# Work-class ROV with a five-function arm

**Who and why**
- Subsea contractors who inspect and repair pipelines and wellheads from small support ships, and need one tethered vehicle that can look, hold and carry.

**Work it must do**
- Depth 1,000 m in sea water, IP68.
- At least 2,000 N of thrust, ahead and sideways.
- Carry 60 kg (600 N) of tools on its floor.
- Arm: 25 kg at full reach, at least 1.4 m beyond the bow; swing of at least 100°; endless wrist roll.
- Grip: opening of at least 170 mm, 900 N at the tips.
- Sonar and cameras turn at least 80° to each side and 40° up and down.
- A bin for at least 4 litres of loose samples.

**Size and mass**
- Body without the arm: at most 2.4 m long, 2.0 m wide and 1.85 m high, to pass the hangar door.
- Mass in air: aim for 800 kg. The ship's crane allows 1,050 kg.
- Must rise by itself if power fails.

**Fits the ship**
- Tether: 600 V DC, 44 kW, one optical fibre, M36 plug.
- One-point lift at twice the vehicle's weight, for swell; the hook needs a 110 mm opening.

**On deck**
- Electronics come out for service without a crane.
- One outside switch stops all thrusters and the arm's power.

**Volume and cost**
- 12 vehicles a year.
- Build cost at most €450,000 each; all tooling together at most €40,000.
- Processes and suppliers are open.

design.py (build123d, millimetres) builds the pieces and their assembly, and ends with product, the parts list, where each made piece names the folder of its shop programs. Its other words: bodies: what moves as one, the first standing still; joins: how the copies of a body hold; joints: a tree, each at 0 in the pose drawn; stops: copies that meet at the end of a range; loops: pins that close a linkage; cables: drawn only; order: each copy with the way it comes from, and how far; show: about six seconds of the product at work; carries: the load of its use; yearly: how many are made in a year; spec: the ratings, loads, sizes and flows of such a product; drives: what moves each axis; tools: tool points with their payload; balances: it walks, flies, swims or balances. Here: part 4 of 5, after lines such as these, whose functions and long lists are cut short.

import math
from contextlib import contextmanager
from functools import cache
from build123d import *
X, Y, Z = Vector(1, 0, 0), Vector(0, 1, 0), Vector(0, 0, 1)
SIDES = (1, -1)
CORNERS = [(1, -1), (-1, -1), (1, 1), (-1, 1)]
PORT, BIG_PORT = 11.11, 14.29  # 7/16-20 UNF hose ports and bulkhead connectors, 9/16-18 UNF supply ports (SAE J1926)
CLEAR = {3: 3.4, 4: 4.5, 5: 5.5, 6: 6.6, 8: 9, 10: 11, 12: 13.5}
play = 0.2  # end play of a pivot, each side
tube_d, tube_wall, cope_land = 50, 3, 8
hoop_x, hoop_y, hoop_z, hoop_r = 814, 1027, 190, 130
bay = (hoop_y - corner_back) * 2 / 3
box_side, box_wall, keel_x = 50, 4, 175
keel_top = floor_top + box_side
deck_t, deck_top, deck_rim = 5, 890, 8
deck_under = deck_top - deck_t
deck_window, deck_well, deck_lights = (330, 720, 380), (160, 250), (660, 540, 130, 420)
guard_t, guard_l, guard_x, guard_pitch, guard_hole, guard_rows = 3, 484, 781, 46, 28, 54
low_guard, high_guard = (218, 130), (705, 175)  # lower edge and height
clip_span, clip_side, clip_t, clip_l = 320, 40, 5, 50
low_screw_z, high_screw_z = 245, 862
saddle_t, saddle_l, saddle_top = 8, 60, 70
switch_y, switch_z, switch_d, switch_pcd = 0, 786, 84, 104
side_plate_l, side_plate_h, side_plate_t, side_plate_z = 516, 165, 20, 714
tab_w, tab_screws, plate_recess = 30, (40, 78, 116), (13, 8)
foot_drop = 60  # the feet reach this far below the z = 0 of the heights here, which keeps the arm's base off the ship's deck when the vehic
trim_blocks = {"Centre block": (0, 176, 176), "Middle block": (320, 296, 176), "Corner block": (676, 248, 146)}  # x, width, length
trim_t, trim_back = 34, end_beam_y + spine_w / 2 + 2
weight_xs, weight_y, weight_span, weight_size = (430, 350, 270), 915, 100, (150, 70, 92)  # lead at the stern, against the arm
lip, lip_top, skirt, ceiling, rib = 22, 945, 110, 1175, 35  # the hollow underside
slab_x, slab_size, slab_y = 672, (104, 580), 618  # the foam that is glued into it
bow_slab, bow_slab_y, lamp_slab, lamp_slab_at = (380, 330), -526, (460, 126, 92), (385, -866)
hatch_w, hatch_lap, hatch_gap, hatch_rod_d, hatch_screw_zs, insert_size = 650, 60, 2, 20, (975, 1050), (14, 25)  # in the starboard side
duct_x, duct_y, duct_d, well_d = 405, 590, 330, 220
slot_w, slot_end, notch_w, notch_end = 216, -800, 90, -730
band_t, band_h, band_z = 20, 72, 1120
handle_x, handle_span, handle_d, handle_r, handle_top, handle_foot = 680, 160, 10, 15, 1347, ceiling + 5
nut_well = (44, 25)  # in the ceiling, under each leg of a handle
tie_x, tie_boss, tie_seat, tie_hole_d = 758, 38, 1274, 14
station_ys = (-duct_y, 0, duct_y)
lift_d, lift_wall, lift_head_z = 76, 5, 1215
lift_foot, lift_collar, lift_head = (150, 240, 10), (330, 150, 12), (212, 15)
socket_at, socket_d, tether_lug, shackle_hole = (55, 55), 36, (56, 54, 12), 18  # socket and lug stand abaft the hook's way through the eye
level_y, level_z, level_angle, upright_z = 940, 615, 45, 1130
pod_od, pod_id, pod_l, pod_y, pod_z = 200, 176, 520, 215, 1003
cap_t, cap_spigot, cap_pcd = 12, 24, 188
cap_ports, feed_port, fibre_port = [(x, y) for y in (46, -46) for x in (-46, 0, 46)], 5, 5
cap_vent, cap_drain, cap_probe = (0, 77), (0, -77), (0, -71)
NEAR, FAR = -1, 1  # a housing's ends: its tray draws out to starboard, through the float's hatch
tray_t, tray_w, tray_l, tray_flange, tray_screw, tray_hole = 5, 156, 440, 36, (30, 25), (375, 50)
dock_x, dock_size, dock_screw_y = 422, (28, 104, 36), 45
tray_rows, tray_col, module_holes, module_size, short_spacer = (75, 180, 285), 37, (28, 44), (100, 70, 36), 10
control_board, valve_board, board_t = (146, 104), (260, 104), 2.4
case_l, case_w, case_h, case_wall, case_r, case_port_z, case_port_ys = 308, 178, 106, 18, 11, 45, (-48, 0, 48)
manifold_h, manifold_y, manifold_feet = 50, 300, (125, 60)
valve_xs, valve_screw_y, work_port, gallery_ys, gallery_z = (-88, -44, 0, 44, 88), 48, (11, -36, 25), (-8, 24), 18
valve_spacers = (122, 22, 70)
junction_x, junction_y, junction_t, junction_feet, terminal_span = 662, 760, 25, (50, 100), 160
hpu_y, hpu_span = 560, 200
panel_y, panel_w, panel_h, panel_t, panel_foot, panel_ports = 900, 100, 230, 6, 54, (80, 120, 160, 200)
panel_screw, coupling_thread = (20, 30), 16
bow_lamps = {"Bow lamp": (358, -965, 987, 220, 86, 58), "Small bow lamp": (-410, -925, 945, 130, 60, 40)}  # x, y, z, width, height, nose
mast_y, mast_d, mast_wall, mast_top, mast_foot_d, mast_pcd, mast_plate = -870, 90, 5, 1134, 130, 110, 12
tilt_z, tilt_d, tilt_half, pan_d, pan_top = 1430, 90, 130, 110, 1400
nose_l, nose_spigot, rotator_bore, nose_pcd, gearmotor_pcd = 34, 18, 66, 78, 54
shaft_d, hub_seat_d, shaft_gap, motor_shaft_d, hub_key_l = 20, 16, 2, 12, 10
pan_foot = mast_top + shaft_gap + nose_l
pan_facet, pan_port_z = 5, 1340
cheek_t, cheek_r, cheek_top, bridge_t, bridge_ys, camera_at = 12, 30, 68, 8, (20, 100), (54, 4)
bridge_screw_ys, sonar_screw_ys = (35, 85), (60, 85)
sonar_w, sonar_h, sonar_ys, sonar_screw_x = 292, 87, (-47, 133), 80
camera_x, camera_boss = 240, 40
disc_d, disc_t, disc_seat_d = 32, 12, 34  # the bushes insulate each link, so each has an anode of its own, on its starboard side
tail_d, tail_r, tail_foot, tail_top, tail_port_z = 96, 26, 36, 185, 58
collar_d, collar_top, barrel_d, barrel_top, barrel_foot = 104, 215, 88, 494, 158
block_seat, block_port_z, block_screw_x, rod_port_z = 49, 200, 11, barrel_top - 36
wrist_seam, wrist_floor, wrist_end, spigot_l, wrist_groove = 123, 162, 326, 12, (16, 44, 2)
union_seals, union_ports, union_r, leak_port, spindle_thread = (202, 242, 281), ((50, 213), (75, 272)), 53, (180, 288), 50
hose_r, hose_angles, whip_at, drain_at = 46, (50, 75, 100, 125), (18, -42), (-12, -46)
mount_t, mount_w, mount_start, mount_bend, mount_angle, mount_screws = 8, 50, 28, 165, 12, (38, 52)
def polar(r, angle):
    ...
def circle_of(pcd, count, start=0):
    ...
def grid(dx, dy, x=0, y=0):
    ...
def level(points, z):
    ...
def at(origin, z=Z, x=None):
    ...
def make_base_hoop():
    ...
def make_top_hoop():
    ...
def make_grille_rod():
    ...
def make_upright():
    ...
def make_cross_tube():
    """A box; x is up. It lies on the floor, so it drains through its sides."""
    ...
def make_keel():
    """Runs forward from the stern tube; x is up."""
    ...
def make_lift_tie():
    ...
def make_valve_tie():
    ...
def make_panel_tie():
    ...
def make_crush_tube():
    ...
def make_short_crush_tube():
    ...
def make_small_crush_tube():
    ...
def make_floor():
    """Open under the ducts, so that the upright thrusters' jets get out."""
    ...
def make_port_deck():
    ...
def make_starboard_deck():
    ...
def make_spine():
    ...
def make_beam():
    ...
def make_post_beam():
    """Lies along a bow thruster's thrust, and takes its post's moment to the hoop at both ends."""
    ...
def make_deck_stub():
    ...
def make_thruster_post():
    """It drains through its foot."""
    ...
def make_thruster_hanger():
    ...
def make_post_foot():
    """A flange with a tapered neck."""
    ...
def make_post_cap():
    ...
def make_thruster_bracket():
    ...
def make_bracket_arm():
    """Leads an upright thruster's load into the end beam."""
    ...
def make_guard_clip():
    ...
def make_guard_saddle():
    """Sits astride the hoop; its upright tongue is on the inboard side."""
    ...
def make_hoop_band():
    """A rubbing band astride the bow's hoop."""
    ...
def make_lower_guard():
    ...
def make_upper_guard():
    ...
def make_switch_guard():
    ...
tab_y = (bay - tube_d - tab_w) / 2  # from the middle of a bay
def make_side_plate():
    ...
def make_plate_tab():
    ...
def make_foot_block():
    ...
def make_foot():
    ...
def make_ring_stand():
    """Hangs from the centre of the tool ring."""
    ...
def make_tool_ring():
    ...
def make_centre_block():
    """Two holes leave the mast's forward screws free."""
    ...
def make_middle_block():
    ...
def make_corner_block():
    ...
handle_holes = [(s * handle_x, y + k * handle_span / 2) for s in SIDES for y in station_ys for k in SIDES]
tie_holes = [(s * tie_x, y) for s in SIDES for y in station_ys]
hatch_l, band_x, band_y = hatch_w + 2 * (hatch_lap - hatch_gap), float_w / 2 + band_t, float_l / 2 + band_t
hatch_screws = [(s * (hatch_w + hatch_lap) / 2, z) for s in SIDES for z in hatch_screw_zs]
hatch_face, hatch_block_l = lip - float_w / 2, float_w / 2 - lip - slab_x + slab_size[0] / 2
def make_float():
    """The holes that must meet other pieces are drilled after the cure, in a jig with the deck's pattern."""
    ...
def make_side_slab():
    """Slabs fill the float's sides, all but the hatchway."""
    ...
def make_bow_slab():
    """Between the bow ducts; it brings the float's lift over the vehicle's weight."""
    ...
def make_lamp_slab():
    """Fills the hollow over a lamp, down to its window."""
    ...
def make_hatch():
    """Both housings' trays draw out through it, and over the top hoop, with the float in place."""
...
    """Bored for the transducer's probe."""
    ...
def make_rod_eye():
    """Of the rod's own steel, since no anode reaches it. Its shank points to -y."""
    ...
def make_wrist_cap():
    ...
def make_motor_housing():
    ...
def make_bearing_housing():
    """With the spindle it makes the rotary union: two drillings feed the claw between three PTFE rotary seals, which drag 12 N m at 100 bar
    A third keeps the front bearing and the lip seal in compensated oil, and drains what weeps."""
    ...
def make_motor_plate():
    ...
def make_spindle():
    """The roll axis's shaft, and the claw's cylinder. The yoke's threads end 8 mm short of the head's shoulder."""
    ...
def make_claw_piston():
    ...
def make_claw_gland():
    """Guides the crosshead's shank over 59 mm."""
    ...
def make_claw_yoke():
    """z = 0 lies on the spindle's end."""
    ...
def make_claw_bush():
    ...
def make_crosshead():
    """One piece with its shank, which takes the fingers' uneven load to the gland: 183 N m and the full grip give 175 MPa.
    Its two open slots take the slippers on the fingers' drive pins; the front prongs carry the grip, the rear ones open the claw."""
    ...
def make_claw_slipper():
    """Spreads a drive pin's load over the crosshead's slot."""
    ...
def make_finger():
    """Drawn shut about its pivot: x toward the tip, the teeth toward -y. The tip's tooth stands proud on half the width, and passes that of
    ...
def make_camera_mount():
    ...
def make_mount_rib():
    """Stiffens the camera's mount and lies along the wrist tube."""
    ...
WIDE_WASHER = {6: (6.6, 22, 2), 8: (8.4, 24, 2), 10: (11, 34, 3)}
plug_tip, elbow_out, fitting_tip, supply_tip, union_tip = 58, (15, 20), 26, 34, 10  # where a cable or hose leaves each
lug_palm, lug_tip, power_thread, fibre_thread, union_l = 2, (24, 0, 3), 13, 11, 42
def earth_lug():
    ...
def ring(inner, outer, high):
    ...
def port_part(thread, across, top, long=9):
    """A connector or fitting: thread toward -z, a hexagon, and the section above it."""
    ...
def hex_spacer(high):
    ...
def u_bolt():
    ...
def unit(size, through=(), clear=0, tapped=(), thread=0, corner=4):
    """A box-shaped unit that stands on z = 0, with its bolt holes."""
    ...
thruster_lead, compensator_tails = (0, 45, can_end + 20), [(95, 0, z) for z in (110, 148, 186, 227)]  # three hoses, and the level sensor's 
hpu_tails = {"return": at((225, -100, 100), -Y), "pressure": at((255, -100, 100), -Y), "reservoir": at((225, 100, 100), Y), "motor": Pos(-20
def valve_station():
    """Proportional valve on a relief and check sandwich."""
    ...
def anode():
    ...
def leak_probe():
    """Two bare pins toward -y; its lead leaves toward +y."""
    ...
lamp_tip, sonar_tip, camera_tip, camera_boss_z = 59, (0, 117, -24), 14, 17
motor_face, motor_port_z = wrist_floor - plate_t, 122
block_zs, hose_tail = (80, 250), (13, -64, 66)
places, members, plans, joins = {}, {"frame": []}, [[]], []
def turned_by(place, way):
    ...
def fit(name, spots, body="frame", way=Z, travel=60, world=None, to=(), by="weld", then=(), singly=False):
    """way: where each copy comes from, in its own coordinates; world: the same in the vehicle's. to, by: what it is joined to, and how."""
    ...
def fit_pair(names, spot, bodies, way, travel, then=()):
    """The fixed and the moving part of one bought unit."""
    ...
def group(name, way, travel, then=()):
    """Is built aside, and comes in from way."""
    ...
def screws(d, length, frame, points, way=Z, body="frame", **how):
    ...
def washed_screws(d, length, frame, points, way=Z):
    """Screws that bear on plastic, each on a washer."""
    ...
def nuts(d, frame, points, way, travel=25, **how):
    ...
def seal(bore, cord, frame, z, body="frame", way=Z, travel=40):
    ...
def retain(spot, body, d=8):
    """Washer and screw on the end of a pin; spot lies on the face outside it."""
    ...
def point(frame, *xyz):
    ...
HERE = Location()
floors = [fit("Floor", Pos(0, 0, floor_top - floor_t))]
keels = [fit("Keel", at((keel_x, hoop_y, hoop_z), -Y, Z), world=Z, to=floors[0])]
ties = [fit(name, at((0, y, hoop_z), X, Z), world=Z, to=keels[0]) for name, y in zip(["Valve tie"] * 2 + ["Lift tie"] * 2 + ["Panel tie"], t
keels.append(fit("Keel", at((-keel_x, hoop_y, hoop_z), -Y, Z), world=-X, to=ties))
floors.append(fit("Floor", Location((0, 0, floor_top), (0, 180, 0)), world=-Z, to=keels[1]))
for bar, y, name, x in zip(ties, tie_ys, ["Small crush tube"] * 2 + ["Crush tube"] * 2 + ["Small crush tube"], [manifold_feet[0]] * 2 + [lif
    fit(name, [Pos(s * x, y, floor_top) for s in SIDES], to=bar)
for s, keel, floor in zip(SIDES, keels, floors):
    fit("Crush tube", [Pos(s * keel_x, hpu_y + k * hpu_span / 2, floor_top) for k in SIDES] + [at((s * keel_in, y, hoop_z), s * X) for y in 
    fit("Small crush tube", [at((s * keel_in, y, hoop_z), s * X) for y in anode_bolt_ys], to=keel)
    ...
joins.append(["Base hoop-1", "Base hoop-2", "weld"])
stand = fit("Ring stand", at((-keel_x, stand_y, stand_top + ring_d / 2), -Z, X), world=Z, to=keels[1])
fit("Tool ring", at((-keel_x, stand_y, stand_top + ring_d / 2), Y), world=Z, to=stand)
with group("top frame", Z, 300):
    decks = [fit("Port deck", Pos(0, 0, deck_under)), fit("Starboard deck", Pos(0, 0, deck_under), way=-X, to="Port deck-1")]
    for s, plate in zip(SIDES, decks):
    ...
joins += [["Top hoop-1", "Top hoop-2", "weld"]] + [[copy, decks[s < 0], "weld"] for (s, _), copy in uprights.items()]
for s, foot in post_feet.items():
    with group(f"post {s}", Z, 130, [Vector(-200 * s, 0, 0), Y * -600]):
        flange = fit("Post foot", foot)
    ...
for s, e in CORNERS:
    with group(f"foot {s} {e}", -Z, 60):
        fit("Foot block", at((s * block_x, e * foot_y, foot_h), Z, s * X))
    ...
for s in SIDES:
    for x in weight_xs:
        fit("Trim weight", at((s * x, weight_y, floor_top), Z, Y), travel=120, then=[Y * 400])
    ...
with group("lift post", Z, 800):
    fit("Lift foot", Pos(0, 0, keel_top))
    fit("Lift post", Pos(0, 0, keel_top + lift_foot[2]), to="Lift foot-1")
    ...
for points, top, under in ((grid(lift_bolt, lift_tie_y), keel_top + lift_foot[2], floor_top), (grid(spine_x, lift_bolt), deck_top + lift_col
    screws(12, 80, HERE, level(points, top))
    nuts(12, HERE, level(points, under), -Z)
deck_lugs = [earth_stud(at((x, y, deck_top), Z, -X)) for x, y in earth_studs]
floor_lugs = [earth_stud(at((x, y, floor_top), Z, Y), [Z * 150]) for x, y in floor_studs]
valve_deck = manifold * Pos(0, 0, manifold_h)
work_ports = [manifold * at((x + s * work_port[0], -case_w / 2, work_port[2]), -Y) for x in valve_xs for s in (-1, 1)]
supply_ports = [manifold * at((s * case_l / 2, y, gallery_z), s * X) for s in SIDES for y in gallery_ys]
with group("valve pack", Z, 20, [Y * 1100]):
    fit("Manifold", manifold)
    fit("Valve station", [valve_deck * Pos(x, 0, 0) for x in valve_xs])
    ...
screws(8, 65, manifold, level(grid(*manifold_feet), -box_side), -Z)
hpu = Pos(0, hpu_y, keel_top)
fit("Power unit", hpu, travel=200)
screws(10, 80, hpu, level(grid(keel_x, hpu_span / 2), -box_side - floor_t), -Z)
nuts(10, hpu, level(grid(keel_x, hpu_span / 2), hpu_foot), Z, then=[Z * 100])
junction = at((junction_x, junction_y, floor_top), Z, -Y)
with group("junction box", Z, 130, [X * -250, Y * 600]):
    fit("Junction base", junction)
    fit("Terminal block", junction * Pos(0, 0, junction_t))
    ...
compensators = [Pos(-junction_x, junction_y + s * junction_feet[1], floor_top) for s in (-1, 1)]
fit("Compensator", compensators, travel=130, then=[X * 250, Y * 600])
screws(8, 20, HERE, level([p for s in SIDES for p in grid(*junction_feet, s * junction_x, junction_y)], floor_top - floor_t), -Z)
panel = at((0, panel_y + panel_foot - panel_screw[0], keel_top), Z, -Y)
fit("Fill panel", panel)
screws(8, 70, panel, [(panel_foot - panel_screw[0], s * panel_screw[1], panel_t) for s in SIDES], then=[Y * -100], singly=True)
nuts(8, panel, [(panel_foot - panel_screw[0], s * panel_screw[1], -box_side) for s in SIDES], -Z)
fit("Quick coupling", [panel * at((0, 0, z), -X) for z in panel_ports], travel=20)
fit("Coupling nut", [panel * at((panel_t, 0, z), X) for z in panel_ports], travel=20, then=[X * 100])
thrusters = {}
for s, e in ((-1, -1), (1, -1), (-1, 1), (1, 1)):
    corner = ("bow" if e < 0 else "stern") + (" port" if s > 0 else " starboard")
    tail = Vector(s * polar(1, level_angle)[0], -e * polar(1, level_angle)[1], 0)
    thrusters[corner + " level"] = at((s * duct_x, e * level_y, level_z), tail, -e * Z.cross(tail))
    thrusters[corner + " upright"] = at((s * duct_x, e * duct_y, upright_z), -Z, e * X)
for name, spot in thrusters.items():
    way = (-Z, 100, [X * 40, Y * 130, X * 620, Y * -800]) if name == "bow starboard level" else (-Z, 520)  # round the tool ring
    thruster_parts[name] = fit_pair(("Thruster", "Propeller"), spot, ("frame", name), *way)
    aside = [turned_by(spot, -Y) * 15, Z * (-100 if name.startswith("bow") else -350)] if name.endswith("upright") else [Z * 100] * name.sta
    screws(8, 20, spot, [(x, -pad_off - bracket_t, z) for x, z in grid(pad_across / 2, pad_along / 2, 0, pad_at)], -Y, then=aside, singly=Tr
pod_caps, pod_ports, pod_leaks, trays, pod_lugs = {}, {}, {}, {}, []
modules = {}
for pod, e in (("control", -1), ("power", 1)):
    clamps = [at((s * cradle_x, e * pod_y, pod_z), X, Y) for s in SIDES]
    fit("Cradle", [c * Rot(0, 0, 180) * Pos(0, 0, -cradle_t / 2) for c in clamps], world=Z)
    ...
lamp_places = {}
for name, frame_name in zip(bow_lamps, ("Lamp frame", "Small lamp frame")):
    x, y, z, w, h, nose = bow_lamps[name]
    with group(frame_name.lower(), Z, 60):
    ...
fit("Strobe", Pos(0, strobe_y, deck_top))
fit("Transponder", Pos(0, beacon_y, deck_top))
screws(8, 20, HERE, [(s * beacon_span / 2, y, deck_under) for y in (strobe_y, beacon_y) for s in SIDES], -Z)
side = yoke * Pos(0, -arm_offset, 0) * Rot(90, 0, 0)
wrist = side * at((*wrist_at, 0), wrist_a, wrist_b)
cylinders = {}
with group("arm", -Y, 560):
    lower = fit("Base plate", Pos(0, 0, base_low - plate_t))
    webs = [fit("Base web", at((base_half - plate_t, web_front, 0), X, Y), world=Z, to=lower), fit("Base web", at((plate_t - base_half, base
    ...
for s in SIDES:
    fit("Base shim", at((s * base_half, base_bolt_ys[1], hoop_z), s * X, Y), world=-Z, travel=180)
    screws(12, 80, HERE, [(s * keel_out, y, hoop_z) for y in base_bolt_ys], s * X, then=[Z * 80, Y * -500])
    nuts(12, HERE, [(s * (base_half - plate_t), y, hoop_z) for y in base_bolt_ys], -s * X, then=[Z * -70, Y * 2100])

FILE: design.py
# ---------------------------------------------------------------- float
with group("float", Z, 620):
    fit("Float", HERE)
    fit("Bumper", at((band_x, 0, band_z), -X, Y), world=Z, travel=220, to="Float-1", by="glue")
    fit("Handle", [at((s * handle_x, y, handle_foot), X, Y) for s in SIDES for y in station_ys], way=Y, travel=120, to="Float-1", by="glue")
    fit("Wide washer M10", [at(p, -Z) for p in level(handle_holes, ceiling + nut_well[1])], travel=40)
    nuts(10, HERE, level(handle_holes, ceiling + nut_well[1] - WIDE_WASHER[10][2]), -Z)  # their wells are then filled with the slabs' glue
    fit("Side slab", [Pos(x, y, ceiling) for x, y in (*grid(slab_x, slab_y), (slab_x, 0))], way=-Z, travel=320, to="Float-1", by="glue")
    fit("Bow slab", Pos(0, bow_slab_y, ceiling), way=-Z, travel=320, to="Float-1", by="glue")
    fit("Lamp slab", [Pos(s * lamp_slab_at[0], lamp_slab_at[1], ceiling) for s in SIDES], way=-Z, travel=320, to="Float-1", by="glue")
    fit("Insert M8", [at((hatch_face, y, z), X) for y, z in hatch_screws], way=-Z, to="Float-1", by="glue")
hatch = at((hatch_face, 0, 0), -X, -Y)
with group("hatch", -X, 260):
    fit("Hatch", hatch)
    fit("Hatch block", Pos(hatch_face, 0, lip_top + hatch_gap), way=X, to="Hatch-1", by="glue")
    fit("Hatch bumper", hatch * Pos(0, band_z, lip), to="Hatch-1", by="glue")
fit("Wide washer M8", [hatch * Pos(*p, lip) for p in hatch_screws], travel=10)
screws(8, 45, hatch, level(hatch_screws, lip + WIDE_WASHER[8][2]))
fit("Tie rod", [Pos(x, y, tie_seat + 12) for x, y in tie_holes], travel=430)
fit("Eye nut", [at(p, Z, Vector(1, 1, 0)) for p in level(tie_holes, tie_seat)], travel=20)
nuts(10, HERE, level(tie_holes, deck_under), -Z, singly=True)


# ---------------------------------------------------------------- head
def rotator(name, spot, case_body, shaft_body):
    out = turned_by(spot, Z)
    with group(name + " rotator", out, 150):
        shaft = fit("Rotator shaft", spot, shaft_body)
        rings = [fit_pair(("Rotator bearing inner", "Rotator bearing outer"), spot * Pos(0, 0, z), (shaft_body, case_body), way, 50) for z, way in zip(rotator_seats, (Z, -Z))]
        motor = fit_pair(("Gearmotor", "Gearmotor shaft"), spot, (case_body, shaft_body), -Z, 35)
        nose = fit("Rotator nose", spot, case_body, travel=70)
        screws(4, 12, spot, level(circle_of(gearmotor_pcd, 4), nose_back - 6), -Z, case_body)
        fit("Rotator seal", spot * Pos(0, 0, -7), case_body, travel=25, to=nose, by="press")
        seal(61, 3, spot, nose_seal_z, case_body, -Z, 140)
        fit("Hub key", spot, shaft_body, -Y, 10)
    screws(4, 40, spot, level(circle_of(nose_pcd, 4, 45), -6), Z, case_body)
    for inner, outer in rings:
        joins.extend([[inner, shaft, "press"], [outer, nose, "press"]])
    return motor


pan = at((0, mast_y, mast_top + shaft_gap), -Z, -Y)
tilt = at((tilt_half, mast_y, tilt_z), X, Z)
head = Pos(0, mast_y, tilt_z)
cheek_x = tilt_half + shaft_gap
pan_port, pan_oil_port = (pan * at(way * (pan_d / 2 - 2) + Z * (mast_top + shaft_gap - pan_port_z), way, Z) for way in (-X, Y))
camera_spots = [head * at((s * camera_x, camera_at[0] + camera_boss_z, camera_at[1]), -Y, s * X) for s in SIDES]
sonar_spot = head * Pos(0, 0, cheek_top + bridge_t)
with group("head", Z, 420):
    fit("Pan housing", pan * Pos(0, 0, -nose_l), "pan")
    fit("Tilt housing", tilt * Pos(0, 0, -nose_l), "pan", X, to="Pan housing-1")
    pan_motor, tilt_motor = rotator("pan", pan, "pan", "frame"), rotator("tilt", tilt, "pan", "tilt")
    fit("Sealing plug", tilt * at((tilt_d / 2 - 1, 0, head_bleed_z - nose_l), X), "pan", travel=12)
    fit("Elbow connector", pan_port, "pan", travel=15)
    fit("Pipe elbow", pan_oil_port, "pan", travel=15)
    for s, name, spot in zip(SIDES, ("Drive cheek", "Idle cheek"), camera_spots):
        with group(name.lower(), s * X, 30):
            plate = fit(name, head * at((s * (cheek_x + cheek_t / 2) - cheek_t / 2, 0, 0), X, Y), "tilt")
            if s < 0:
                fit("Bush", head * at((-cheek_x, 0, 0), X), "tilt", travel=16, to=plate, by="press")
            fit("Camera arm", head * at((s * (cheek_x + cheek_t), *camera_at), s * X), "tilt")
            fit("Head camera", spot, "tilt", X)
            screws(8, 80, head, [(s * cheek_x, *camera_at)], -s * X, "tilt")
    retain(head * at((cheek_x + cheek_t, 0, 0), X), "tilt", 6)
    retain(head * at((-cheek_x - cheek_t - play, 0, 0), -X), "pan")
    fit("Bridge", head * Pos(0, 0, cheek_top), "tilt")
    screws(5, 20, sonar_spot, [(s * (cheek_x + cheek_t / 2), y, 0) for s in SIDES for y in bridge_screw_ys], Z, "tilt")
    fit("Sonar", sonar_spot, "tilt")
    screws(6, 16, sonar_spot, [(s * sonar_screw_x, y, -bridge_t) for s in SIDES for y in sonar_screw_ys], -Z, "tilt")
    fit("Thrust ring", Pos(0, mast_y, mast_top), way=-Z, travel=30)
    with group("mast", -Z, 30):
        fit("Mast foot", Pos(0, mast_y, deck_top))
        fit("Mast", Pos(0, mast_y, deck_top + mast_plate), to="Mast foot-1")
        fit("Mast cap", Pos(0, mast_y, mast_top - mast_plate), to="Mast-1")
    retain(at((0, mast_y, mast_top - mast_plate), -Z), "frame", 6)
screws(8, 16, Pos(0, mast_y, 0), level(circle_of(mast_pcd, 4, 45), deck_under), -Z)

# ---------------------------------------------------------------- guards, side plates and trim blocks
for s in SIDES:
    panels = [("Lower guard", k, low_guard[0], low_screw_z, saddle_t) for k in (-1, 0, 1)]
    panels += [("Upper guard" if k or s < 0 else "Switch guard", k, high_guard[0], high_screw_z, clip_t) for k in (0, 1)]
    for name, k, low, screw_z, thick in panels:
        spot = at((s * (guard_x - guard_t), k * bay, low), s * X, s * Y)
        if name == "Switch guard":
            switch = spot * Pos(switch_y, switch_z - low, 0)
            with group("switch guard", -Z, 100):
                fit(name, spot)
                fit("Stop switch", switch, way=-Z)
                screws(6, 16, switch, level(circle_of(switch_pcd, 4, 45), guard_t))
        else:
            fit(name, spot, world=Z if name == "Lower guard" else -Z, travel=100)
        points = [(e * clip_span / 2, screw_z - low) for e in SIDES]
        fit(f"Button screw M8x{25 if thick == saddle_t else 20}", [spot * Pos(*p, guard_t + thick) for p in points], travel=30)
        nuts(8, spot, level(points, 0), -Z, 16, then=[Z * (100 if name == "Lower guard" else -100)], singly=True)
    plate = at((s * (hoop_x + tube_d / 2), -bay, side_plate_z), s * X, s * Y)
    fit("Side plate", plate)
    washed_screws(6, 25, plate, [(e * tab_y, z, side_plate_t - plate_recess[1]) for e in SIDES for z in tab_screws])
for name, (x, w, length) in trim_blocks.items():
    for s, e in CORNERS if x else CORNERS[::2]:
        fit(name, Pos(s * x, e * (trim_back + length / 2), deck_under - trim_t), way=-Z, to=decks[s < 0], by="glue", then=[Y * 400 * e] * (name != "Corner block"))


# ================================================================ cables and hoses
# Ties every 200 mm, edge strips in the plates' windows and the spiral wrap on the arm's bundle are not drawn; loops lie free between two ties
def cable(d, *way, finish="black rubber"):
    """way: the corners of its run, rounded to 3.5 d; a name among them is the body that carries the corners after it."""
    body, corners = "frame", []
    for item in way:
        if isinstance(item, str):
            body = item
        else:
            corners.append((body, Vector(item)))
    legs = [q - p for (_, p), (_, q) in zip(corners, corners[1:])]
    backs = [0, *(3.5 * d * math.tan(math.radians(a.get_angle(b)) / 2) for a, b in zip(legs, legs[1:])), 0]
    through = []
    for k, leg in enumerate(legs):
        ahead, share = leg.normalized(), min(1, (leg.length - 1) / (backs[k] + backs[k + 1] + 0.01))
        for (body, corner), back in ((corners[k], backs[k]), (corners[k + 1], -backs[k + 1])):
            through.append([body, [round(c, 2) for c in corner + ahead * back * share + Z * foot_drop], [round(c, 4) for c in ahead]])
    return {"d": d, "finish": finish, "through": through}


def leave(spot, tip, run):
    """The end of a connector or fitting, and a corner straight ahead of it."""
    return [point(spot, 0, 0, tip), point(spot, 0, 0, tip + run)]


def enter(spot, tip, run):
    return leave(spot, tip, run)[::-1]


def along(frame, *points):
    return [point(frame, *p) for p in points]


def beside(way, off, z):
    """The lane that runs off to the left of a way in plan, at the height z."""
    lefts = [Z.cross(Vector(b) - Vector(a)).normalized() for a, b in zip(way, way[1:])]
    return [Vector(*p, z) + (a + b) * (off / (1 + a.dot(b))) for p, a, b in zip(way, lefts[:1] + lefts, lefts + lefts[-1:])]


under_deck, on_deck = deck_under - 70, deck_top + 16
thruster_ports = {FAR: (1, 2, 4, 5), NEAR: (1, 2, 4, 3)}  # of the power housing


def pod_exit(pod, s, k, lane):
    return leave(pod_ports[pod, s][k], plug_tip, lane - pod_l / 2 - cap_t - plug_tip)


def pod_drop(pod, s, k, lane, z=under_deck):
    """From a housing's connector out to a lane of its own, and down through the deck's window."""
    y = math.copysign(deck_window[2] / 2 - 45, pod_ports[pod, s][k].position.Y)
    return [*pod_exit(pod, s, k, lane), (s * lane, y, on_deck + 10), (s * lane, y, z)]


def pod_ahead(s, k, lane, x):
    """From the control housing along the deck toward the bow."""
    tip, corner = pod_exit("control", s, k, lane)
    y = -lane - 5
    return [tip, corner, (s * lane, y + 50, on_deck + 6), (s * lane, y, on_deck), (s * x, y, on_deck)]


def thruster_entry(name, run=55):
    return enter(thrusters[name] * at((0, 0, thruster_lead[2]), Y), thruster_lead[1], run)


def compensator_tail(can, k):
    """The first compensator holds hydraulic oil, the second insulating oil."""
    return leave(compensators[can] * at(compensator_tails[k], X), 0, 50)


def power_cables():
    def down_to_junction(k, run, z):
        corner, tip = enter(junction_ports[k], plug_tip, run)
        return [(corner.X, corner.Y, z), corner, tip]

    yield cable(20, (*socket_at, lift_head_z + lift_head[1] - 30), (*socket_at, 1110), (45, 100, 980), (45, 100, 795), *down_to_junction(0, 85, 795))
    yield cable(20, *pod_exit("power", NEAR, feed_port, 402), (-402, 95, 770), (500, 105, 770), *down_to_junction(1, 85, 770))
    yield cable(10, *pod_drop("control", NEAR, fibre_port, 460, 750), (-100, 70, 750), (540, 80, 750), *down_to_junction(2, 75, 750))  # 600 V, and the tether's fibre
    yield cable(8, *pod_drop("power", FAR, 0, 580, switch_z), (580, switch_y, switch_z), point(switch, 0, 0, -110))
    yield cable(12, *pod_drop("power", FAR, 3, 380, 735), (-200, hpu_y, 735), point(hpu * hpu_tails["motor"], 0, 0, 0))
    yield cable(8, *pod_exit("power", NEAR, 0, 580), *pod_exit("control", NEAR, 0, 580)[::-1])
    for s, hand in zip(SIDES, ("port", "starboard")):
        stern_level, bow_level, stern_upright, bow_upright = thruster_ports[s]
        yield cable(12, *pod_drop("power", s, stern_upright, 432), (s * duct_x, 400, 710), thruster_entry(f"stern {hand} upright")[1])
        yield cable(12, *pod_drop("power", s, bow_upright, 450), (s * 430, -330, under_deck), *thruster_entry(f"bow {hand} upright", 90))
        corner, tip = thruster_entry(f"stern {hand} level")
        yield cable(12, *pod_drop("power", s, stern_level, 470), (corner.X, 520, under_deck), (corner.X, 520, corner.Z), corner, tip)
        corner, tip = thruster_entry(f"bow {hand} level", under_deck - level_z - thruster_lead[1])
        yield cable(12, *pod_drop("power", s, bow_level, 495), (s * 495, -330, under_deck), corner, tip)
    for on_cap, below in zip(pod_lugs, deck_lugs):
        tip, corner = leave(on_cap, 0, 22)
        yield cable(4, tip, corner, (-352, below.position.Y, pod_z), (-352, below.position.Y, below.position.Z), below.position, finish="green plastic")
    stud = (socket_at[0] + 21, socket_at[1])
    yield cable(4, (*stud, lift_head_z - 8), (*stud, 1000), (-315, stud[1], 1000), (-315, 0, 960), *enter(deck_lugs[2], 0, 31), finish="green plastic")
    for on_box, below in zip(junction_lugs, floor_lugs):
        yield cable(4, *leave(on_box, 0, 18), *enter(below, 0, 18), finish="green plastic")


def sensor_cables():
    """Both compensators' level sensors and the junction box's leak probe report to the valve board."""
    for can, way in enumerate(([(-590, 520, 392)], [(-535, 760, 404), (-575, 520, 404)])):
        yield cable(6, *compensator_tail(can, 3), *way, *enter(valve_ports[6 + can], plug_tip, 360))
    yield cable(6, *leave(junction_ports[6], plug_tip, 25), (585, 523, 320), *enter(valve_ports[8], plug_tip, 373))


def bow_cables():
    for s, k, lane, name in ((1, 2, 430, "Bow lamp"), (-1, 4, 390, "Small bow lamp")):
        x, y, z, w, h, nose = bow_lamps[name]
        tip, corner = leave(lamp_places[name] * at((0, 12 - h / 2, 0), -Z), lamp_tip, 26)
        yield cable(6, *pod_ahead(s, k, lane, 200), (s * 200, -790, on_deck), (x, -790, on_deck), *([(x, corner.Y, on_deck)] if s > 0 else []), corner, tip)
    notch_y = (slot_end + notch_end) / 2

    def loop(x):  # 170 mm of slack on the deck, of which pan and tilt draw 100; then up the float's notch
        way = [(0, -440), (0, -515), (135, -535), (135, -670), (0, -690), (0, notch_y - 15)]
        return [*beside(way, x, on_deck)[1:], (x, notch_y - 15, 980), (x, notch_y + 22, 1060), (x, notch_y - 25, 1150)]

    def riser(s, k, lane, x):
        return [*pod_ahead(s, k, lane, x), *loop(s * x)]

    def elbow_entry(port):
        return enter(port * at((0, 0, elbow_out[0]), X), elbow_out[1], 30)

    yield cable(8, *riser(1, 3, 365, 0), "pan", *elbow_entry(pan_port))
    oil = [*compensator_tail(1, 2), (-545, 760, 420), (-560, 560, 420), (-560, 200, 640), (-345, -100, 640), (-345, -100, on_deck + 10), (-345, -400, on_deck + 10), (-300, -420, on_deck), (-14, -420, on_deck)]
    yield cable(6, *oil, *loop(-14), (-16, notch_y - 40, 1200), (-75, notch_y - 55, 1235), "pan", *elbow_entry(pan_oil_port))
    yield cable(8, *riser(1, 4, 385, 14), "tilt", *enter(sonar_spot * at(sonar_tip, -Z), 0, 50))
    for s, k, spot in zip(SIDES, (5, 3), camera_spots):
        corner, tip = enter(spot * at((0, 0, 0), -Z), camera_tip, 24)
        yield cable(6, *riser(s, k, 405 if s > 0 else 365, 28), "tilt", (s * 30, corner.Y, corner.Z), corner, tip)


def cylinder_tails(name):
    """Into the check block's two hose tails and the transducer's elbow."""
    spot, x, y, z = cylinders[name]["spot"], *hose_tail
    plug = (2 - tail_d / 2 - elbow_out[0], tail_port_z - elbow_out[1])
    return [[name + " barrel", *along(spot, (u, v, 21), (u, v, w))] for u, v, w in ((x, y, z), (-x, y, z), (0, *plug))]


def through_yoke(k):
    """Fourteen lines lie in three layers in the arm's base, and slide through the yoke; their loop holds 250 mm of slack, of which the arm draws 150."""
    n, z = 7 * (k % 5) - 30, 78 + 8 * (k // 5)
    way = [(-34, -620), (-34, -700), (100, -720), (100, -830), (-100, -850), (-100, -950), (26, -1060)]
    return [*beside(way, -16 - n, z), "yoke", point(side, 30, z, n)], z, n


def up_the_arm(k):
    """Under the shoulder pin, up behind the lower brace, and along the inside of the far plate."""
    base, z, n = through_yoke(k + 6)
    u, lie = 7 * (k % 4), 72 - 8 * (k // 4)
    return [*base, point(side, 180, z, n), "upper arm", *along(side, (241 - 7 * (k // 4), z + 8, 22 + u), (239 - 7 * (k // 4), 205, 26 + u), (305 + u, 310, lie), (285 + u, 640, lie))]


def arm_lines():
    runs = [[*leave(port, fitting_tip, 30), (port.position.X, port.position.Y - fitting_tip - 30, 125), (port.position.X, -420, 125)] for port in work_ports]  # down, and ahead under the lift post
    hoses = [[*run[:3], (run[3][0], -490, 110)] for run in runs]

    def from_valve_pack(k, s, y):  # ahead along a keel
        tip, corner = leave(valve_ports[k], plug_tip, 22 + 10 * (k % 3))
        lane, lie = s * (keel_x - 10 + 8 * (k % 3)), keel_top + 4
        return [tip, corner, (corner.X, 180, corner.Z), (lane, 60, lie), (lane, y + 70, lie), (s * 118, y, lie + 12), (s * 118, y, 130)]

    def from_housing(k, lane, y):
        return [*pod_drop("control", -1, k, lane, 780), (-40, y, 780), (-40, y, 420), (y, -510, 420), (y, -510, 120)]

    first, second, sensor = cylinder_tails("slew")
    for run, tail in zip(runs[8:], (first, second)):
        yield cable(6, *run, (tail[1].X, -520, tail[1].Z), *tail)
    yield cable(5, *from_valve_pack(0, 1, -505)[:6], (sensor[1].X, -560, sensor[1].Z), *sensor)
    for k, (start, tail) in enumerate(zip((*hoses[6:8], from_valve_pack(1, 1, -520)), cylinder_tails("shoulder"))):
        base, z, n = through_yoke((1, 2, 0)[k])
        yield cable(6 - k // 2, *start, *base, point(side, 72, 130, (13, -13, 0)[k]), *tail)
    for k, (start, tail) in enumerate(zip((*hoses[4:6], from_valve_pack(3, -1, -505)), cylinder_tails("elbow"))):
        base, z, n = through_yoke((4, 3, 5)[k])
        yield cable(6 - k // 2, *start, *base, point(side, 180, z, n), "upper arm", *along(side, (240, z + 8, (13, -13, 0)[k]), (236, 183, (13, -13, 0)[k])), *tail)
    for k, angle in enumerate(hose_angles[::-1]):
        b, n = polar(hose_r, angle)
        yield cable(6, *hoses[k], *up_the_arm(k), "forearm", point(side, 440, 750 - 7 * k, 62), point(side, 540, 800 + 7 * k, n + 4), *enter(wrist * at((b, n, 0), -Z), union_tip, 24))

    def over_the_elbow(k):
        return [*up_the_arm(k + 4), *along(side, (386, 720, 40 + 7 * k), (376, 826, 40 + 7 * k)), "forearm", *along(side, (440, 826, 6 * k - 6), (520, 830, 6 * k - 6))]

    yield cable(5, *from_valve_pack(4, -1, -520), *over_the_elbow(0), *enter(wrist * at((*whip_at, 0), -Z), plug_tip, 20))
    for k, (start, end) in enumerate(zip((from_housing(1, 530, -10), from_housing(2, 550, -20)), wrist_spots.values()), 1):  # tied along the mount, and back into the tail
        hairpin = along(end, (-38, 0, -mount_t - 9), (-38, 0, -plug_tip - 19), (0, 0, -plug_tip - 19), (0, 0, -plug_tip))
        yield cable(5, *start, *over_the_elbow(k), *along(mount, (10, 6 * k - 9, -30), (65, 6 * k - 9, -12), (mount_bend - 45, 6 * k - 9, -6)), *hairpin)
    drain = [*compensator_tail(0, 2), (-590, 520, 260), (-590, 400, 260), (-360, 300, 260), (-360, -380, 260), (-128, -490, 260), (-128, -490, 110)]
    yield cable(6, *drain, *up_the_arm(7), *along(side, (386, 720, 63), (376, 832, 63)), "forearm", point(side, 440, 836, -36), *enter(wrist * at((*drain_at, 0), -Z), union_tip, 24))
    yield cable(10, *pod_drop("control", 1, 1, 555, 780), (270, 150, 780), (257, manifold_y + case_port_ys[2], 520), *enter(valve_ports[2], plug_tip, 45))
    for name, c in cylinders.items():  # the pipe to the rod's side
        y = 2 - barrel_d / 2 - elbow_out[0]
        yield cable(6, name + " barrel", *along(c["spot"], (0, y, block_zs[1]), (0, y, rod_port_z - elbow_out[1])), finish="blackened steel")


def supply_hoses():
    for name, port, x in (("pressure", supply_ports[0], 295), ("return", supply_ports[1], 250)):
        yield cable(14, *leave(hpu * hpu_tails[name], 0, 50), *enter(port, supply_tip, x - case_l / 2 - supply_tip))
    couplings = [enter(panel * at((0, 0, z), X), coupling_thread, 73) for z in panel_ports]
    for port, (x, y, lane), coupling in zip(supply_ports[2:], ((-275, 428, -40), (-245, 424, -70)), couplings):  # across the keel, and aft under the power unit
        tip, corner = leave(port, supply_tip, -x - case_l / 2 - supply_tip)
        yield cable(14, tip, corner, (x, y, corner.Z), (lane, y - 8, corner.Z), (lane, 490, hoop_z), (lane, 700, hoop_z), (0, 780, coupling[0].Z), *coupling)
    yield cable(10, *compensator_tail(0, 0), (-517, 790, 275), (-230, 790, 275), (-150, 745, 280), *enter(hpu * hpu_tails["reservoir"], 0, 85))
    yield cable(10, *compensator_tail(0, 1), (-517, 775, 313), (0, 775, couplings[2][1].Z), couplings[2][1])
    corner, tip = enter(junction_ports[5], fitting_tip, 46)
    yield cable(8, *compensator_tail(1, 0), (-517, 998, corner.Z), (500, 998, corner.Z), corner, tip)
    yield cable(8, *compensator_tail(1, 1), (-440, 800, 425), (-235, 770, 425), (-235, 480, 425), (-300, 400, 420), *enter(valve_ports[5], fitting_tip, 120))
    corner, tip = enter(junction_ports[3], fitting_tip, 32)
    yield cable(8, *couplings[3][::-1], (200, 835, 400), (500, corner.Y, 300), corner, tip)  # fills the insulating oil


def module_top(spot, x=0, y=0, rise=14):
    return along(spot, (x, y, module_size[2] + rise), (x, y, module_size[2]))


PROBE = len(cap_ports)  # a far cap's seventh lead
core_d, core_pitch, core_colours = 8, 9, ("red plastic", "black plastic", "green plastic")  # the 600 V feed's 16 mm2 cores: plus, minus and earth
inlet_lead_d, inlet_pitch = 4, 7.2  # 4 mm2 leads to the control board's XT60 inlet


def inner_end(pod, s, k):
    """The size of a lead inside a housing, and its start on a connector or on the leak probe."""
    if k == PROBE:
        return 3, leave(pod_leaks[pod], 0, 12)
    d, inside = 3, fibre_thread if (pod, s, k) == ("control", NEAR, fibre_port) else 9
    return d, along(pod_ports[pod, s][k], (0, 0, -inside), (0, 0, -cap_t - cap_spigot - 3 * d - 2))


def pod_lead(pod, s, k, end, finish="grey plastic"):
    """From a cap to a unit on the tray; leads from one side of the tray to the other pass through its hole.
    The far cap's leads end, after a loop of 250 mm, in one keyed plug on the tray's socket, which lies at the tube's mouth and is reached through the deck's window."""
    tray, (d, way), above = trays[pod], inner_end(pod, s, k), end[0].Z > pod_z
    if s == FAR:
        y, z, reach = 8 * k - 20, tray_t + dock_size[2] / 2, dock_size[0] / 2
        px, py = [*cap_ports, cap_probe][k]
        loop = [(*polar(48 + 4 * k, math.degrees(math.atan2(py, px)) + turn_by), -cap_spigot - 14) for turn_by in (60, 120, 180, 240)]
        yield cable(d, *way, *along(pod_caps[pod, s], *loop), *along(tray, (dock_x + reach + 14, y, z), (dock_x + reach, y, z)), finish=finish)
        way = along(tray, (dock_x - reach, y, z), (tray_hole[0] + 4, 0.7 * y, z), (tray_hole[0] + 4, 0.7 * y, 55 if above else -52))
    elif above != (way[0].Z > pod_z):
        x, y, up = tray_hole[0] + 6, 9 * (k % 3 - 1), 1 if above else -1
        way += along(tray, (x - 45, y, -58 * up), (x, y, -30 * up), (x, y, 58 * up))
    yield cable(d, *way, *end, finish=finish)


control_plugs = [(x, s * 32) for s in SIDES for x in (-45, -27, -9, 9, 27, 45)] + [(62, s * 22) for s in SIDES]  # the control board's wire terminals
valve_plugs = [(s * 112, y) for s in SIDES for y in (-42, 0, 42)]  # the valve board's, for the case's connectors
coil_plugs = [(x, s * 42) for x in valve_xs for s in SIDES]  # and for the solenoids
sensor_plugs = [(x, 0) for x in (-92, -72, 92, 72)]  # for two oil levels and two leak probes

def inner_leads():
    drives, contactor, fuses, pump = (modules[name] for name in ("drives", "contactor", "fuses", "pump"))
    for s, slots in ((NEAR, (0, 1, 4, 5)), (FAR, (2, 3, 6, 7))):
        for k, slot in zip(thruster_ports[s], slots):
            yield from pod_lead("power", s, k, module_top(drives[slot], 25 * s))
    for s, colour, end in zip(SIDES, core_colours, (module_top(contactor, 25, -10, 26), module_top(fuses, 25, 18, 26))):  # the feed's plus to the contactor, its minus to the fuse block
        start = along(pod_ports["power", NEAR][feed_port], (-s * core_pitch / 2, 0, -power_thread), (-s * core_pitch / 2, 0, -cap_t - cap_spigot - 3 * core_d))
        x, y = tray_hole[0] + 6, (s + 1) * core_pitch / 2
        yield cable(core_d, *start, *along(trays["power"], (x - 45, y, -58), (x, y, -30), (x, y, 62)), *end, finish=colour)
    for s, k, end in ((FAR, 0, module_top(contactor, 25, 8)), (NEAR, 0, module_top(contactor, 25, 18)),  # stop switch, and the main contactor's coil
                      (FAR, 3, module_top(pump, 35)), (NEAR, 0, module_top(pump, -10, 15))):  # power unit, and its contactor's coil
        yield from pod_lead("power", s, k, end)
    yield from pod_lead("power", FAR, PROBE, [point(trays["power"], 60, 20, 62), *inner_end("power", NEAR, 0)[1][::-1]])  # to the link cable
    yield cable(3, *module_top(fuses, 35)[::-1], *along(trays["power"], (tray_hole[0] - 20, 0, 55), (tray_hole[0] - 20, 0, -52)), *module_top(pump, 15), finish="red plastic")
    yield cable(core_d, *module_top(contactor, -5, -10, 30)[::-1], *module_top(fuses, 10, 10, 30), finish="red plastic")
    for k, drive in enumerate(drives):  # the 600 V bus, a fuse to each drive
        below = along(trays["power"], (tray_hole[0] - 12, 4 * k - 22, 55), (tray_hole[0] - 12, 4 * k - 22, -52)) if k > 3 else []
        yield cable(3, *module_top(fuses, -25, 6 * k - 21)[::-1], *below, *module_top(drive), finish="red plastic")
    chain = [drives[k] for k in (2, 0, 1, 3, 7, 5, 4, 6)]  # RS485 and its ground, from the link cable through all eight drives
    yield from pod_lead("power", NEAR, 0, module_top(chain[0], 12, 20), "blue plastic")
    for k, (one, other) in enumerate(zip(chain, chain[1:])):
        below = along(trays["power"], (tray_hole[0] - 4, -18, 55), (tray_hole[0] - 4, -18, -52)) if k == 3 else []
        yield cable(3, *module_top(one, -12, 20)[::-1], *below, *module_top(other, 12, 20), finish="blue plastic")
    plugs = [along(modules["board"], (x, y, 40), (x, y, board_t)) for x, y in control_plugs]
    converter, multiplexer = modules["Converter"], modules["Multiplexer"]
    ends = [((NEAR, fibre_port), module_top(converter, -25)), ((FAR, 1), plugs[0]), ((FAR, 2), plugs[1]), ((FAR, 3), plugs[2]), ((NEAR, 2), plugs[7]), ((NEAR, 4), plugs[8]),
            ((FAR, 0), plugs[9]), ((FAR, PROBE), plugs[10]), *[((NEAR, 0), plugs[k]) for k in (6, 12, 13)]]  # the link cable: main contactor and RS485, pump, leak probe
    ends += [(port, module_top(multiplexer, 15 * k - 22)) for k, port in enumerate(((FAR, 4), (FAR, 5), (NEAR, 1), (NEAR, 3)))]
    for (s, k), end in ends:
        yield from pod_lead("control", s, k, end)
    yield from pod_lead("control", NEAR, fibre_port, module_top(multiplexer, -38, -15), "yellow plastic")  # the tether's fibre
    for s, colour in zip(SIDES, core_colours):
        x, y = control_plugs[3][0] + s * inlet_pitch / 2, control_plugs[3][1]
        yield cable(inlet_lead_d, *module_top(converter, 35, 15 + s * inlet_pitch / 2, 20)[::-1], *along(modules["board"], (x, y, 46), (x, y, board_t)), finish=colour)
    for name, plug in zip(("Multiplexer", "Inertial unit"), plugs[4:6]):
        yield cable(3, *module_top(modules[name], 35, 15)[::-1], *plug, finish="red plastic")
    over = valve_spacers[2] + 16
    for port, (x, y) in zip(valve_ports, valve_plugs[:5]):
        edge = math.copysign(valve_board[0] / 2 + 3, x)
        yield cable(2, point(port, 0, 0, -9), *along(valve_deck, (edge, y, case_port_z), (edge, y, over), (x, y, over), (x, y, valve_spacers[2] + board_t)), finish="grey plastic")
    starts = [along(port, (0, 0, -9), (0, 0, -30)) for port in valve_ports[6:]] + [[*leave(valve_leak, 0, 8), point(valve_leak, 0, 0, 8) + Z * over]]
    for start, (x, y) in zip(starts, sensor_plugs):
        yield cable(2, *start, *along(valve_deck, (x, y, over + 8), (x, y, valve_spacers[2] + board_t)), finish="grey plastic")
    tip, corner = leave(junction_leak, 0, 15)
    yield cable(2, tip, corner, corner + Z * 80, *along(junction_ports[6], (0, 0, -34), (0, 0, -9)), finish="grey plastic")
    tip, corner = leave(core_lug, 0, 26)
    yield cable(4, tip, corner, corner + Z * 60, *along(junction, (-10, 22, junction_t + 63), (-10, 22, junction_t + 40)), finish="green plastic")  # the earth cores' terminal to the base
    for x, y in coil_plugs:
        edge = math.copysign(58, y)
        for pad, colour in ((x - 1.25, "red"), (x + 1.25, "black")):  # JST XH, 2.5 mm pitch
            yield cable(1.2, *along(valve_deck, (pad, edge, 60), (pad, edge, over), (pad, y, over), (pad, y, valve_spacers[2] + board_t)), finish=colour + " plastic")
    for port, y in zip(junction_ports, (-22, 5)):  # from the tether's tail, and to the power housing
        for n, colour in zip((-core_pitch, 0, core_pitch), core_colours):
            way = along(junction, (70, y + n, junction_t + 83), (20, y + n, junction_t + 83), (20, y + n, junction_t + 40))
            yield cable(core_d, *along(port, (0, -n, -power_thread), (0, -n, -34)), *way, finish=colour)
    way = along(junction, (90, 27, junction_t + 75), (50, 27, junction_t + 75), (50, 27, junction_t + 40))
    yield cable(6, *along(junction_ports[2], (0, 0, -fibre_thread), (0, 0, -34)), *way, finish="red plastic")  # three cores to the control housing
    for k, y, rise, inside in ((0, -15, 8, power_thread), (2, 15, 4.5, fibre_thread)):  # the fibre, spliced from the tether's tail to the control housing's cable
        port = junction_ports[k]
        yield cable(2, point(port, rise, 0, -inside), point(port, rise, 0, -30), *along(junction, (95, 2 * y, junction_t + 95), (-40, y, junction_t + 95), (-40, y, junction_t + 40)), finish="yellow plastic")

    def coil(angle, r, z0, z1):  # one turn round the roll motor: the wrist is drawn off 150 mm to couple it
        return [(*polar(r, angle + 45 * k), z0 + (z1 - z0) * k / 8) for k in range(1, 8)]

    for k, angle in enumerate(hose_angles):
        r, end = (union_r, wrist_floor - fitting_tip) if angle < 90 else (hose_r, motor_port_z)
        yield cable(6, "forearm", *along(wrist, (*polar(hose_r, angle), union_l), (*polar(hose_r, angle), union_l + 20), *coil(angle, 41 + 10 * (k % 2), union_l + 20, 102), (*polar(r, angle), 102), (*polar(r, angle), end)))
    whip_angle = math.degrees(math.atan2(whip_at[1], whip_at[0]))
    yield cable(3, "forearm", *along(wrist, (*whip_at, 9), (*whip_at, 41), *coil(whip_angle, 32, 41, 42), (*polar(30, whip_angle), 42), (*polar(15, whip_angle), 42)), finish="grey plastic")
    for z in (pan_foot + 138, tilt_z - 22):  # to the pan and the tilt motor
        yield cable(3, "pan", point(pan_port, 0, 0, -9), (0, mast_y, pan_port_z), (0, mast_y, z), finish="grey plastic")


# Rails: 600 V DC, 75 A (the drives' cap keeps it to 73), from the tether socket by the junction box to both housings; 24 V, 25 A, from the converter in the control housing.
# The ship's supply holds the 600 V at the vehicle: it adds the tether's drop as the current rises (160 V in 1000 m of 16 mm2), and stops at 800 V. All on this rail bears 900 V or more.
# The 600 V rail floats; its breaker and insulation monitor stand on the ship. Every 600 V cable has an earth core, and straps bond both housings, the junction box and the socket to the frame.
# In the junction box a 100 A fuse guards the power housing's cable (3 x 16 mm2), and a 4 A fuse the control housing's.
# The power housing is filled nine tenths with insulating oil, at its top port, and drained at the bottom one; the oil takes the drives' 800 W to its wall and the sea.
# 600 V through the contactor and the fuse block: eight thruster drives (8.5 A each, 11 A at peak, fused at 16 A), and, through the pump contactor, the power unit (5 A, fused at 8 A).
#   The drives are sensorless, so a thruster's connector gives two contacts to each phase and two to earth.
#   The control board caps the eight drives' intake at 40 kW together, losses included.
# Data: the tether's fibre runs by the junction box's splice tray and two fibre connectors to the multiplexer. Its RS485 goes to the control board, and from there, with a ground core,
#   to valve board, pan and tilt, inertial unit, and by the link cable through all eight drives, whose inputs are isolated.
# 24 V through the control board: bow lamps (5 and 2.5 A), wrist lamp (1.3 A) and both contactors' coils on its fused switches; pan and tilt servos with their brakes and encoders (2.5 A each),
#   valve pack (4 A), multiplexer, inertial unit and depth sensor on its fused outlets. Sonar and three cameras hang on the multiplexer.
# The valve board switches ten solenoids (0.7 A each), and reads three stroke transducers, the roll sensor and both compensators' levels.
# Plugs on both boards: JST PH for leak probes, three-pin XH for 4 to 20 mA sensors, two-pin XH for coils; none fits another kind's socket.
# Alarms: a leak probe lies at the bottom of each housing (read by the control board), of the valve case and of the junction box (read by the valve board).
#   The pump runs only when the pilot calls for it; at a quarter of the hydraulic compensator's oil the control board opens its contactor, and the thrusters run on.
# Stop: the paddle switch lies in the main contactor's coil circuit, which the control board also opens; it cuts thrusters and hydraulic power.
cables = [*power_cables(), *sensor_cables(), *bow_cables(), *arm_lines(), *supply_hoses(), *inner_leads()]

# ================================================================ parts list
screw_sizes = sorted(tuple(map(int, name[7:].split("x"))) for name in places if name.startswith("Screw M"))
ring_sizes = sorted(tuple(map(int, name[7:].split("x"))) for name in places if name.startswith("O-ring"))
diagonal = [(s * module_holes[1], s * module_holes[0]) for s in SIDES]

if __name__ == "__main__":
    def copies(name, piece):
        return [place * piece for place in places[name]]

    module_box = unit(module_size, diagonal, CLEAR[4])
    assembly = Compound(children=[
        *copies("Floor", make_floor()),  # Floor
        *copies("Keel", make_keel()),  # Keel
        *copies("Valve tie", make_valve_tie()),  # Valve tie
        *copies("Lift tie", make_lift_tie()),  # Lift tie
        *copies("Panel tie", make_panel_tie()),  # Panel tie
        *copies("Small crush tube", make_small_crush_tube()),  # Small crush tube
        *copies("Crush tube", make_crush_tube()),  # Crush tube
        *copies("Cross tube", make_cross_tube()),  # Cross tube
        *copies("Base hoop", make_base_hoop()),  # Base hoop
        *copies("Upright", make_upright()),  # Upright
        *copies("Guard saddle", make_guard_saddle()),  # Guard saddle
        *copies("Hoop band", make_hoop_band()),  # Hoop band
        *copies("Beam", make_beam()),  # Beam
        *copies("Post beam", make_post_beam()),  # Post beam
        *copies("Post foot", make_post_foot()),  # Post foot
        *copies("Thruster post", make_thruster_post()),  # Thruster post
        *copies("Post cap", make_post_cap()),  # Post cap
        *copies("Grille rod", make_grille_rod()),  # Grille rod
        *copies("Plate tab", make_plate_tab()),  # Plate tab
        *copies("Ring stand", make_ring_stand()),  # Ring stand
        *copies("Tool ring", make_tool_ring()),  # Tool ring
        *copies("Port deck", make_port_deck()),  # Port deck
        *copies("Starboard deck", make_starboard_deck()),  # Starboard deck
        *copies("Top hoop", make_top_hoop()),  # Top hoop
        *copies("Spine", make_spine()),  # Spine
        *copies("Short crush tube", make_short_crush_tube()),  # Short crush tube
        *copies("Deck stub", make_deck_stub()),  # Deck stub
        *copies("Bracket arm", make_bracket_arm()),  # Bracket arm
        *copies("Thruster bracket", make_thruster_bracket()),  # Thruster bracket
        *copies("Guard clip", make_guard_clip()),  # Guard clip
        *copies("Thruster hanger", make_thruster_hanger()),  # Thruster hanger
        *copies("Foot block", make_foot_block()),  # Foot block
        *copies("Foot", make_foot()),  # Foot
        *copies("Lift foot", make_lift_foot()),  # Lift foot
        *copies("Lift post", make_lift_post()),  # Lift post
        *copies("Lift collar", make_lift_collar()),  # Lift collar
        *copies("Lift head", make_lift_head()),  # Lift head
        *copies("Lifting eye", make_lifting_eye()),  # Lifting eye
        *copies("Tether lug", make_tether_lug()),  # Tether lug
        *copies("Manifold", make_manifold()),  # Manifold
        *copies("Valve board", make_valve_board()),  # Valve board
        *copies("Case gasket", make_case_gasket()),  # Case gasket
        *copies("Valve case", make_valve_case()),  # Valve case
        *copies("Case lid", make_case_lid()),  # Case lid
        *copies("Junction base", make_junction_base()),  # Junction base
        *copies("Junction case", make_junction_case()),  # Junction case
        *copies("Fill panel", make_fill_panel()),  # Fill panel
        *copies("Cradle", make_cradle()),  # Cradle
        *copies("Housing tube", make_housing_tube()),  # Housing tube
        *copies("Housing cap", make_housing_cap()),  # Housing cap
        *copies("Tray", make_tray()),  # Tray
        *copies("Tray runner", make_tray_runner()),  # Tray runner
        *copies("Control board", make_control_board()),  # Control board
        *copies("Power cap", make_power_cap()),  # Power cap
        *copies("Control cap", make_control_cap()),  # Control cap
        *copies("Lamp frame", make_lamp_frame()),  # Lamp frame
        *copies("Small lamp frame", make_small_lamp_frame()),  # Small lamp frame
        *copies("Lamp hood", make_lamp_hood()),  # Lamp hood
        *copies("Base plate", make_base_plate()),  # Base plate
        *copies("Base web", make_base_web()),  # Base web
        *copies("Base shim", make_base_shim()),  # Base shim
        *copies("Sample pot", make_sample_pot()),  # Sample pot
        *copies("Pot floor", make_pot_floor()),  # Pot floor
        *copies("Yoke deck", make_yoke_deck()),  # Yoke deck
        *copies("Yoke post", make_yoke_post()),  # Yoke post
        *copies("Slew crank", make_slew_crank()),  # Slew crank
        *copies("Yoke wall", make_yoke_wall()),  # Yoke wall
        *copies("Yoke lug", make_yoke_lug()),  # Yoke lug
        *copies("Bush", make_bush()),  # Bush
        *copies("Cylinder barrel", make_cylinder_barrel()),  # Cylinder barrel
        *copies("Piston rod", make_piston_rod()),  # Piston rod
        *copies("Piston", make_piston()),  # Piston
        *copies("Cylinder gland", make_cylinder_gland()),  # Cylinder gland
        *copies("Cylinder tail", make_cylinder_tail()),  # Cylinder tail
        *copies("Rod eye", make_rod_eye()),  # Rod eye
        *copies("Ram bush", make_ram_bush()),  # Ram bush
        *copies("Eye pin", make_eye_pin()),  # Eye pin
        *copies("Slew sleeve", make_slew_sleeve()),  # Slew sleeve
        *copies("Short sleeve", make_short_sleeve()),  # Short sleeve
        *copies("Kingpin", make_kingpin()),  # Kingpin
        *copies("Anchor pin", make_anchor_pin()),  # Anchor pin
        *copies("Tail pin", make_tail_pin()),  # Tail pin
        *copies("Arm plate", make_arm_plate()),  # Arm plate
        *copies("Arm brace", make_arm_brace()),  # Arm brace
        *copies("Arm pin", make_arm_pin()),  # Arm pin
        *copies("Ram pin", make_ram_pin()),  # Ram pin
        *copies("Long sleeve", make_long_sleeve()),  # Long sleeve
        *copies("Forearm", make_forearm()),  # Forearm
        *copies("Elbow hub", make_elbow_hub()),  # Elbow hub
        *copies("Wrist cap", make_wrist_cap()),  # Wrist cap
        *copies("Bearing housing", make_bearing_housing()),  # Bearing housing
        *copies("Spindle", make_spindle()),  # Spindle
        *copies("Claw piston", make_claw_piston()),  # Claw piston
        *copies("Claw gland", make_claw_gland()),  # Claw gland
        *copies("Motor plate", make_motor_plate()),  # Motor plate
        *copies("Motor housing", make_motor_housing()),  # Motor housing
        *copies("Claw yoke", make_claw_yoke()),  # Claw yoke
        *copies("Crosshead", make_crosshead()),  # Crosshead
        *copies("Claw bush", make_claw_bush()),  # Claw bush
        *copies("Claw slipper", make_claw_slipper()),  # Claw slipper
        *copies("Finger", make_finger()),  # Finger
        *copies("Camera mount", make_camera_mount()),  # Camera mount
        *copies("Mount rib", make_mount_rib()),  # Mount rib
        *copies("Float", make_float()),  # Float
        *copies("Bumper", make_bumper()),  # Bumper
        *copies("Side slab", make_side_slab()),  # Side slab
        *copies("Bow slab", make_bow_slab()),  # Bow slab
        *copies("Lamp slab", make_lamp_slab()),  # Lamp slab
        *copies("Hatch", make_hatch()),  # Hatch
        *copies("Hatch block", make_hatch_block()),  # Hatch block
        *copies("Hatch bumper", make_hatch_bumper()),  # Hatch bumper
        *copies("Handle", make_handle()),  # Handle
        *copies("Pan housing", make_pan_housing()),  # Pan housing
        *copies("Tilt housing", make_tilt_housing()),  # Tilt housing
        *copies("Rotator shaft", make_rotator_shaft()),  # Rotator shaft
        *copies("Rotator nose", make_rotator_nose()),  # Rotator nose
        *copies("Drive cheek", make_drive_cheek()),  # Drive cheek
        *copies("Camera arm", make_camera_arm()),  # Camera arm
        *copies("Idle cheek", make_idle_cheek()),  # Idle cheek
        *copies("Bridge", make_bridge()),  # Bridge
        *copies("Thrust ring", make_thrust_ring()),  # Thrust ring
        *copies("Mast foot", make_mast_foot()),  # Mast foot
        *copies("Mast", make_mast()),  # Mast
        *copies("Mast cap", make_mast_cap()),  # Mast cap
        *copies("Lower guard", make_lower_guard()),  # Lower guard
        *copies("Switch guard", make_switch_guard()),  # Switch guard
        *copies("Upper guard", make_upper_guard()),  # Upper guard
        *copies("Side plate", make_side_plate()),  # Side plate
        *copies("Centre block", make_centre_block()),  # Centre block
        *copies("Middle block", make_middle_block()),  # Middle block
        *copies("Corner block", make_corner_block()),  # Corner block
        *copies("U-bolt", u_bolt()),  # U-bolt
        *copies("Trim weight", unit(weight_size, tapped=[(s * weight_span / 2, 0) for s in SIDES], thread=8)),  # Trim weight
        *copies("Anode", anode()),  # Anode
        *copies("Disc anode", ring(CLEAR[6], disc_d, disc_t)),  # Disc anode
        *copies("Insert M8", ring(8, *insert_size)),  # Insert M8
        *copies("Leak probe", leak_probe()),  # Leak probe
        *copies("Tether socket", port_part(socket_d, 46, [(22, 0), (22, 45), (18, 45), (18, 30), (0, 30)], 30)),  # Tether socket
        *copies("Socket nut", ring(socket_d, 50, 8)),  # Socket nut
        *copies("Earth lug", earth_lug()),  # Earth lug
        *copies("Valve station", valve_station()),  # Valve station
        *copies("Long spacer", hex_spacer(valve_spacers[2])),  # Long spacer
        *copies("Connector", port_part(PORT, 19, [(9.4, 0), (9.4, 24), (6.5, 42), (6.5, plug_tip), (0, plug_tip)])),  # Connector
        *copies("Hose fitting", port_part(PORT, 14, [(5.5, 0), (5.5, fitting_tip), (0, fitting_tip)])),  # Hose fitting
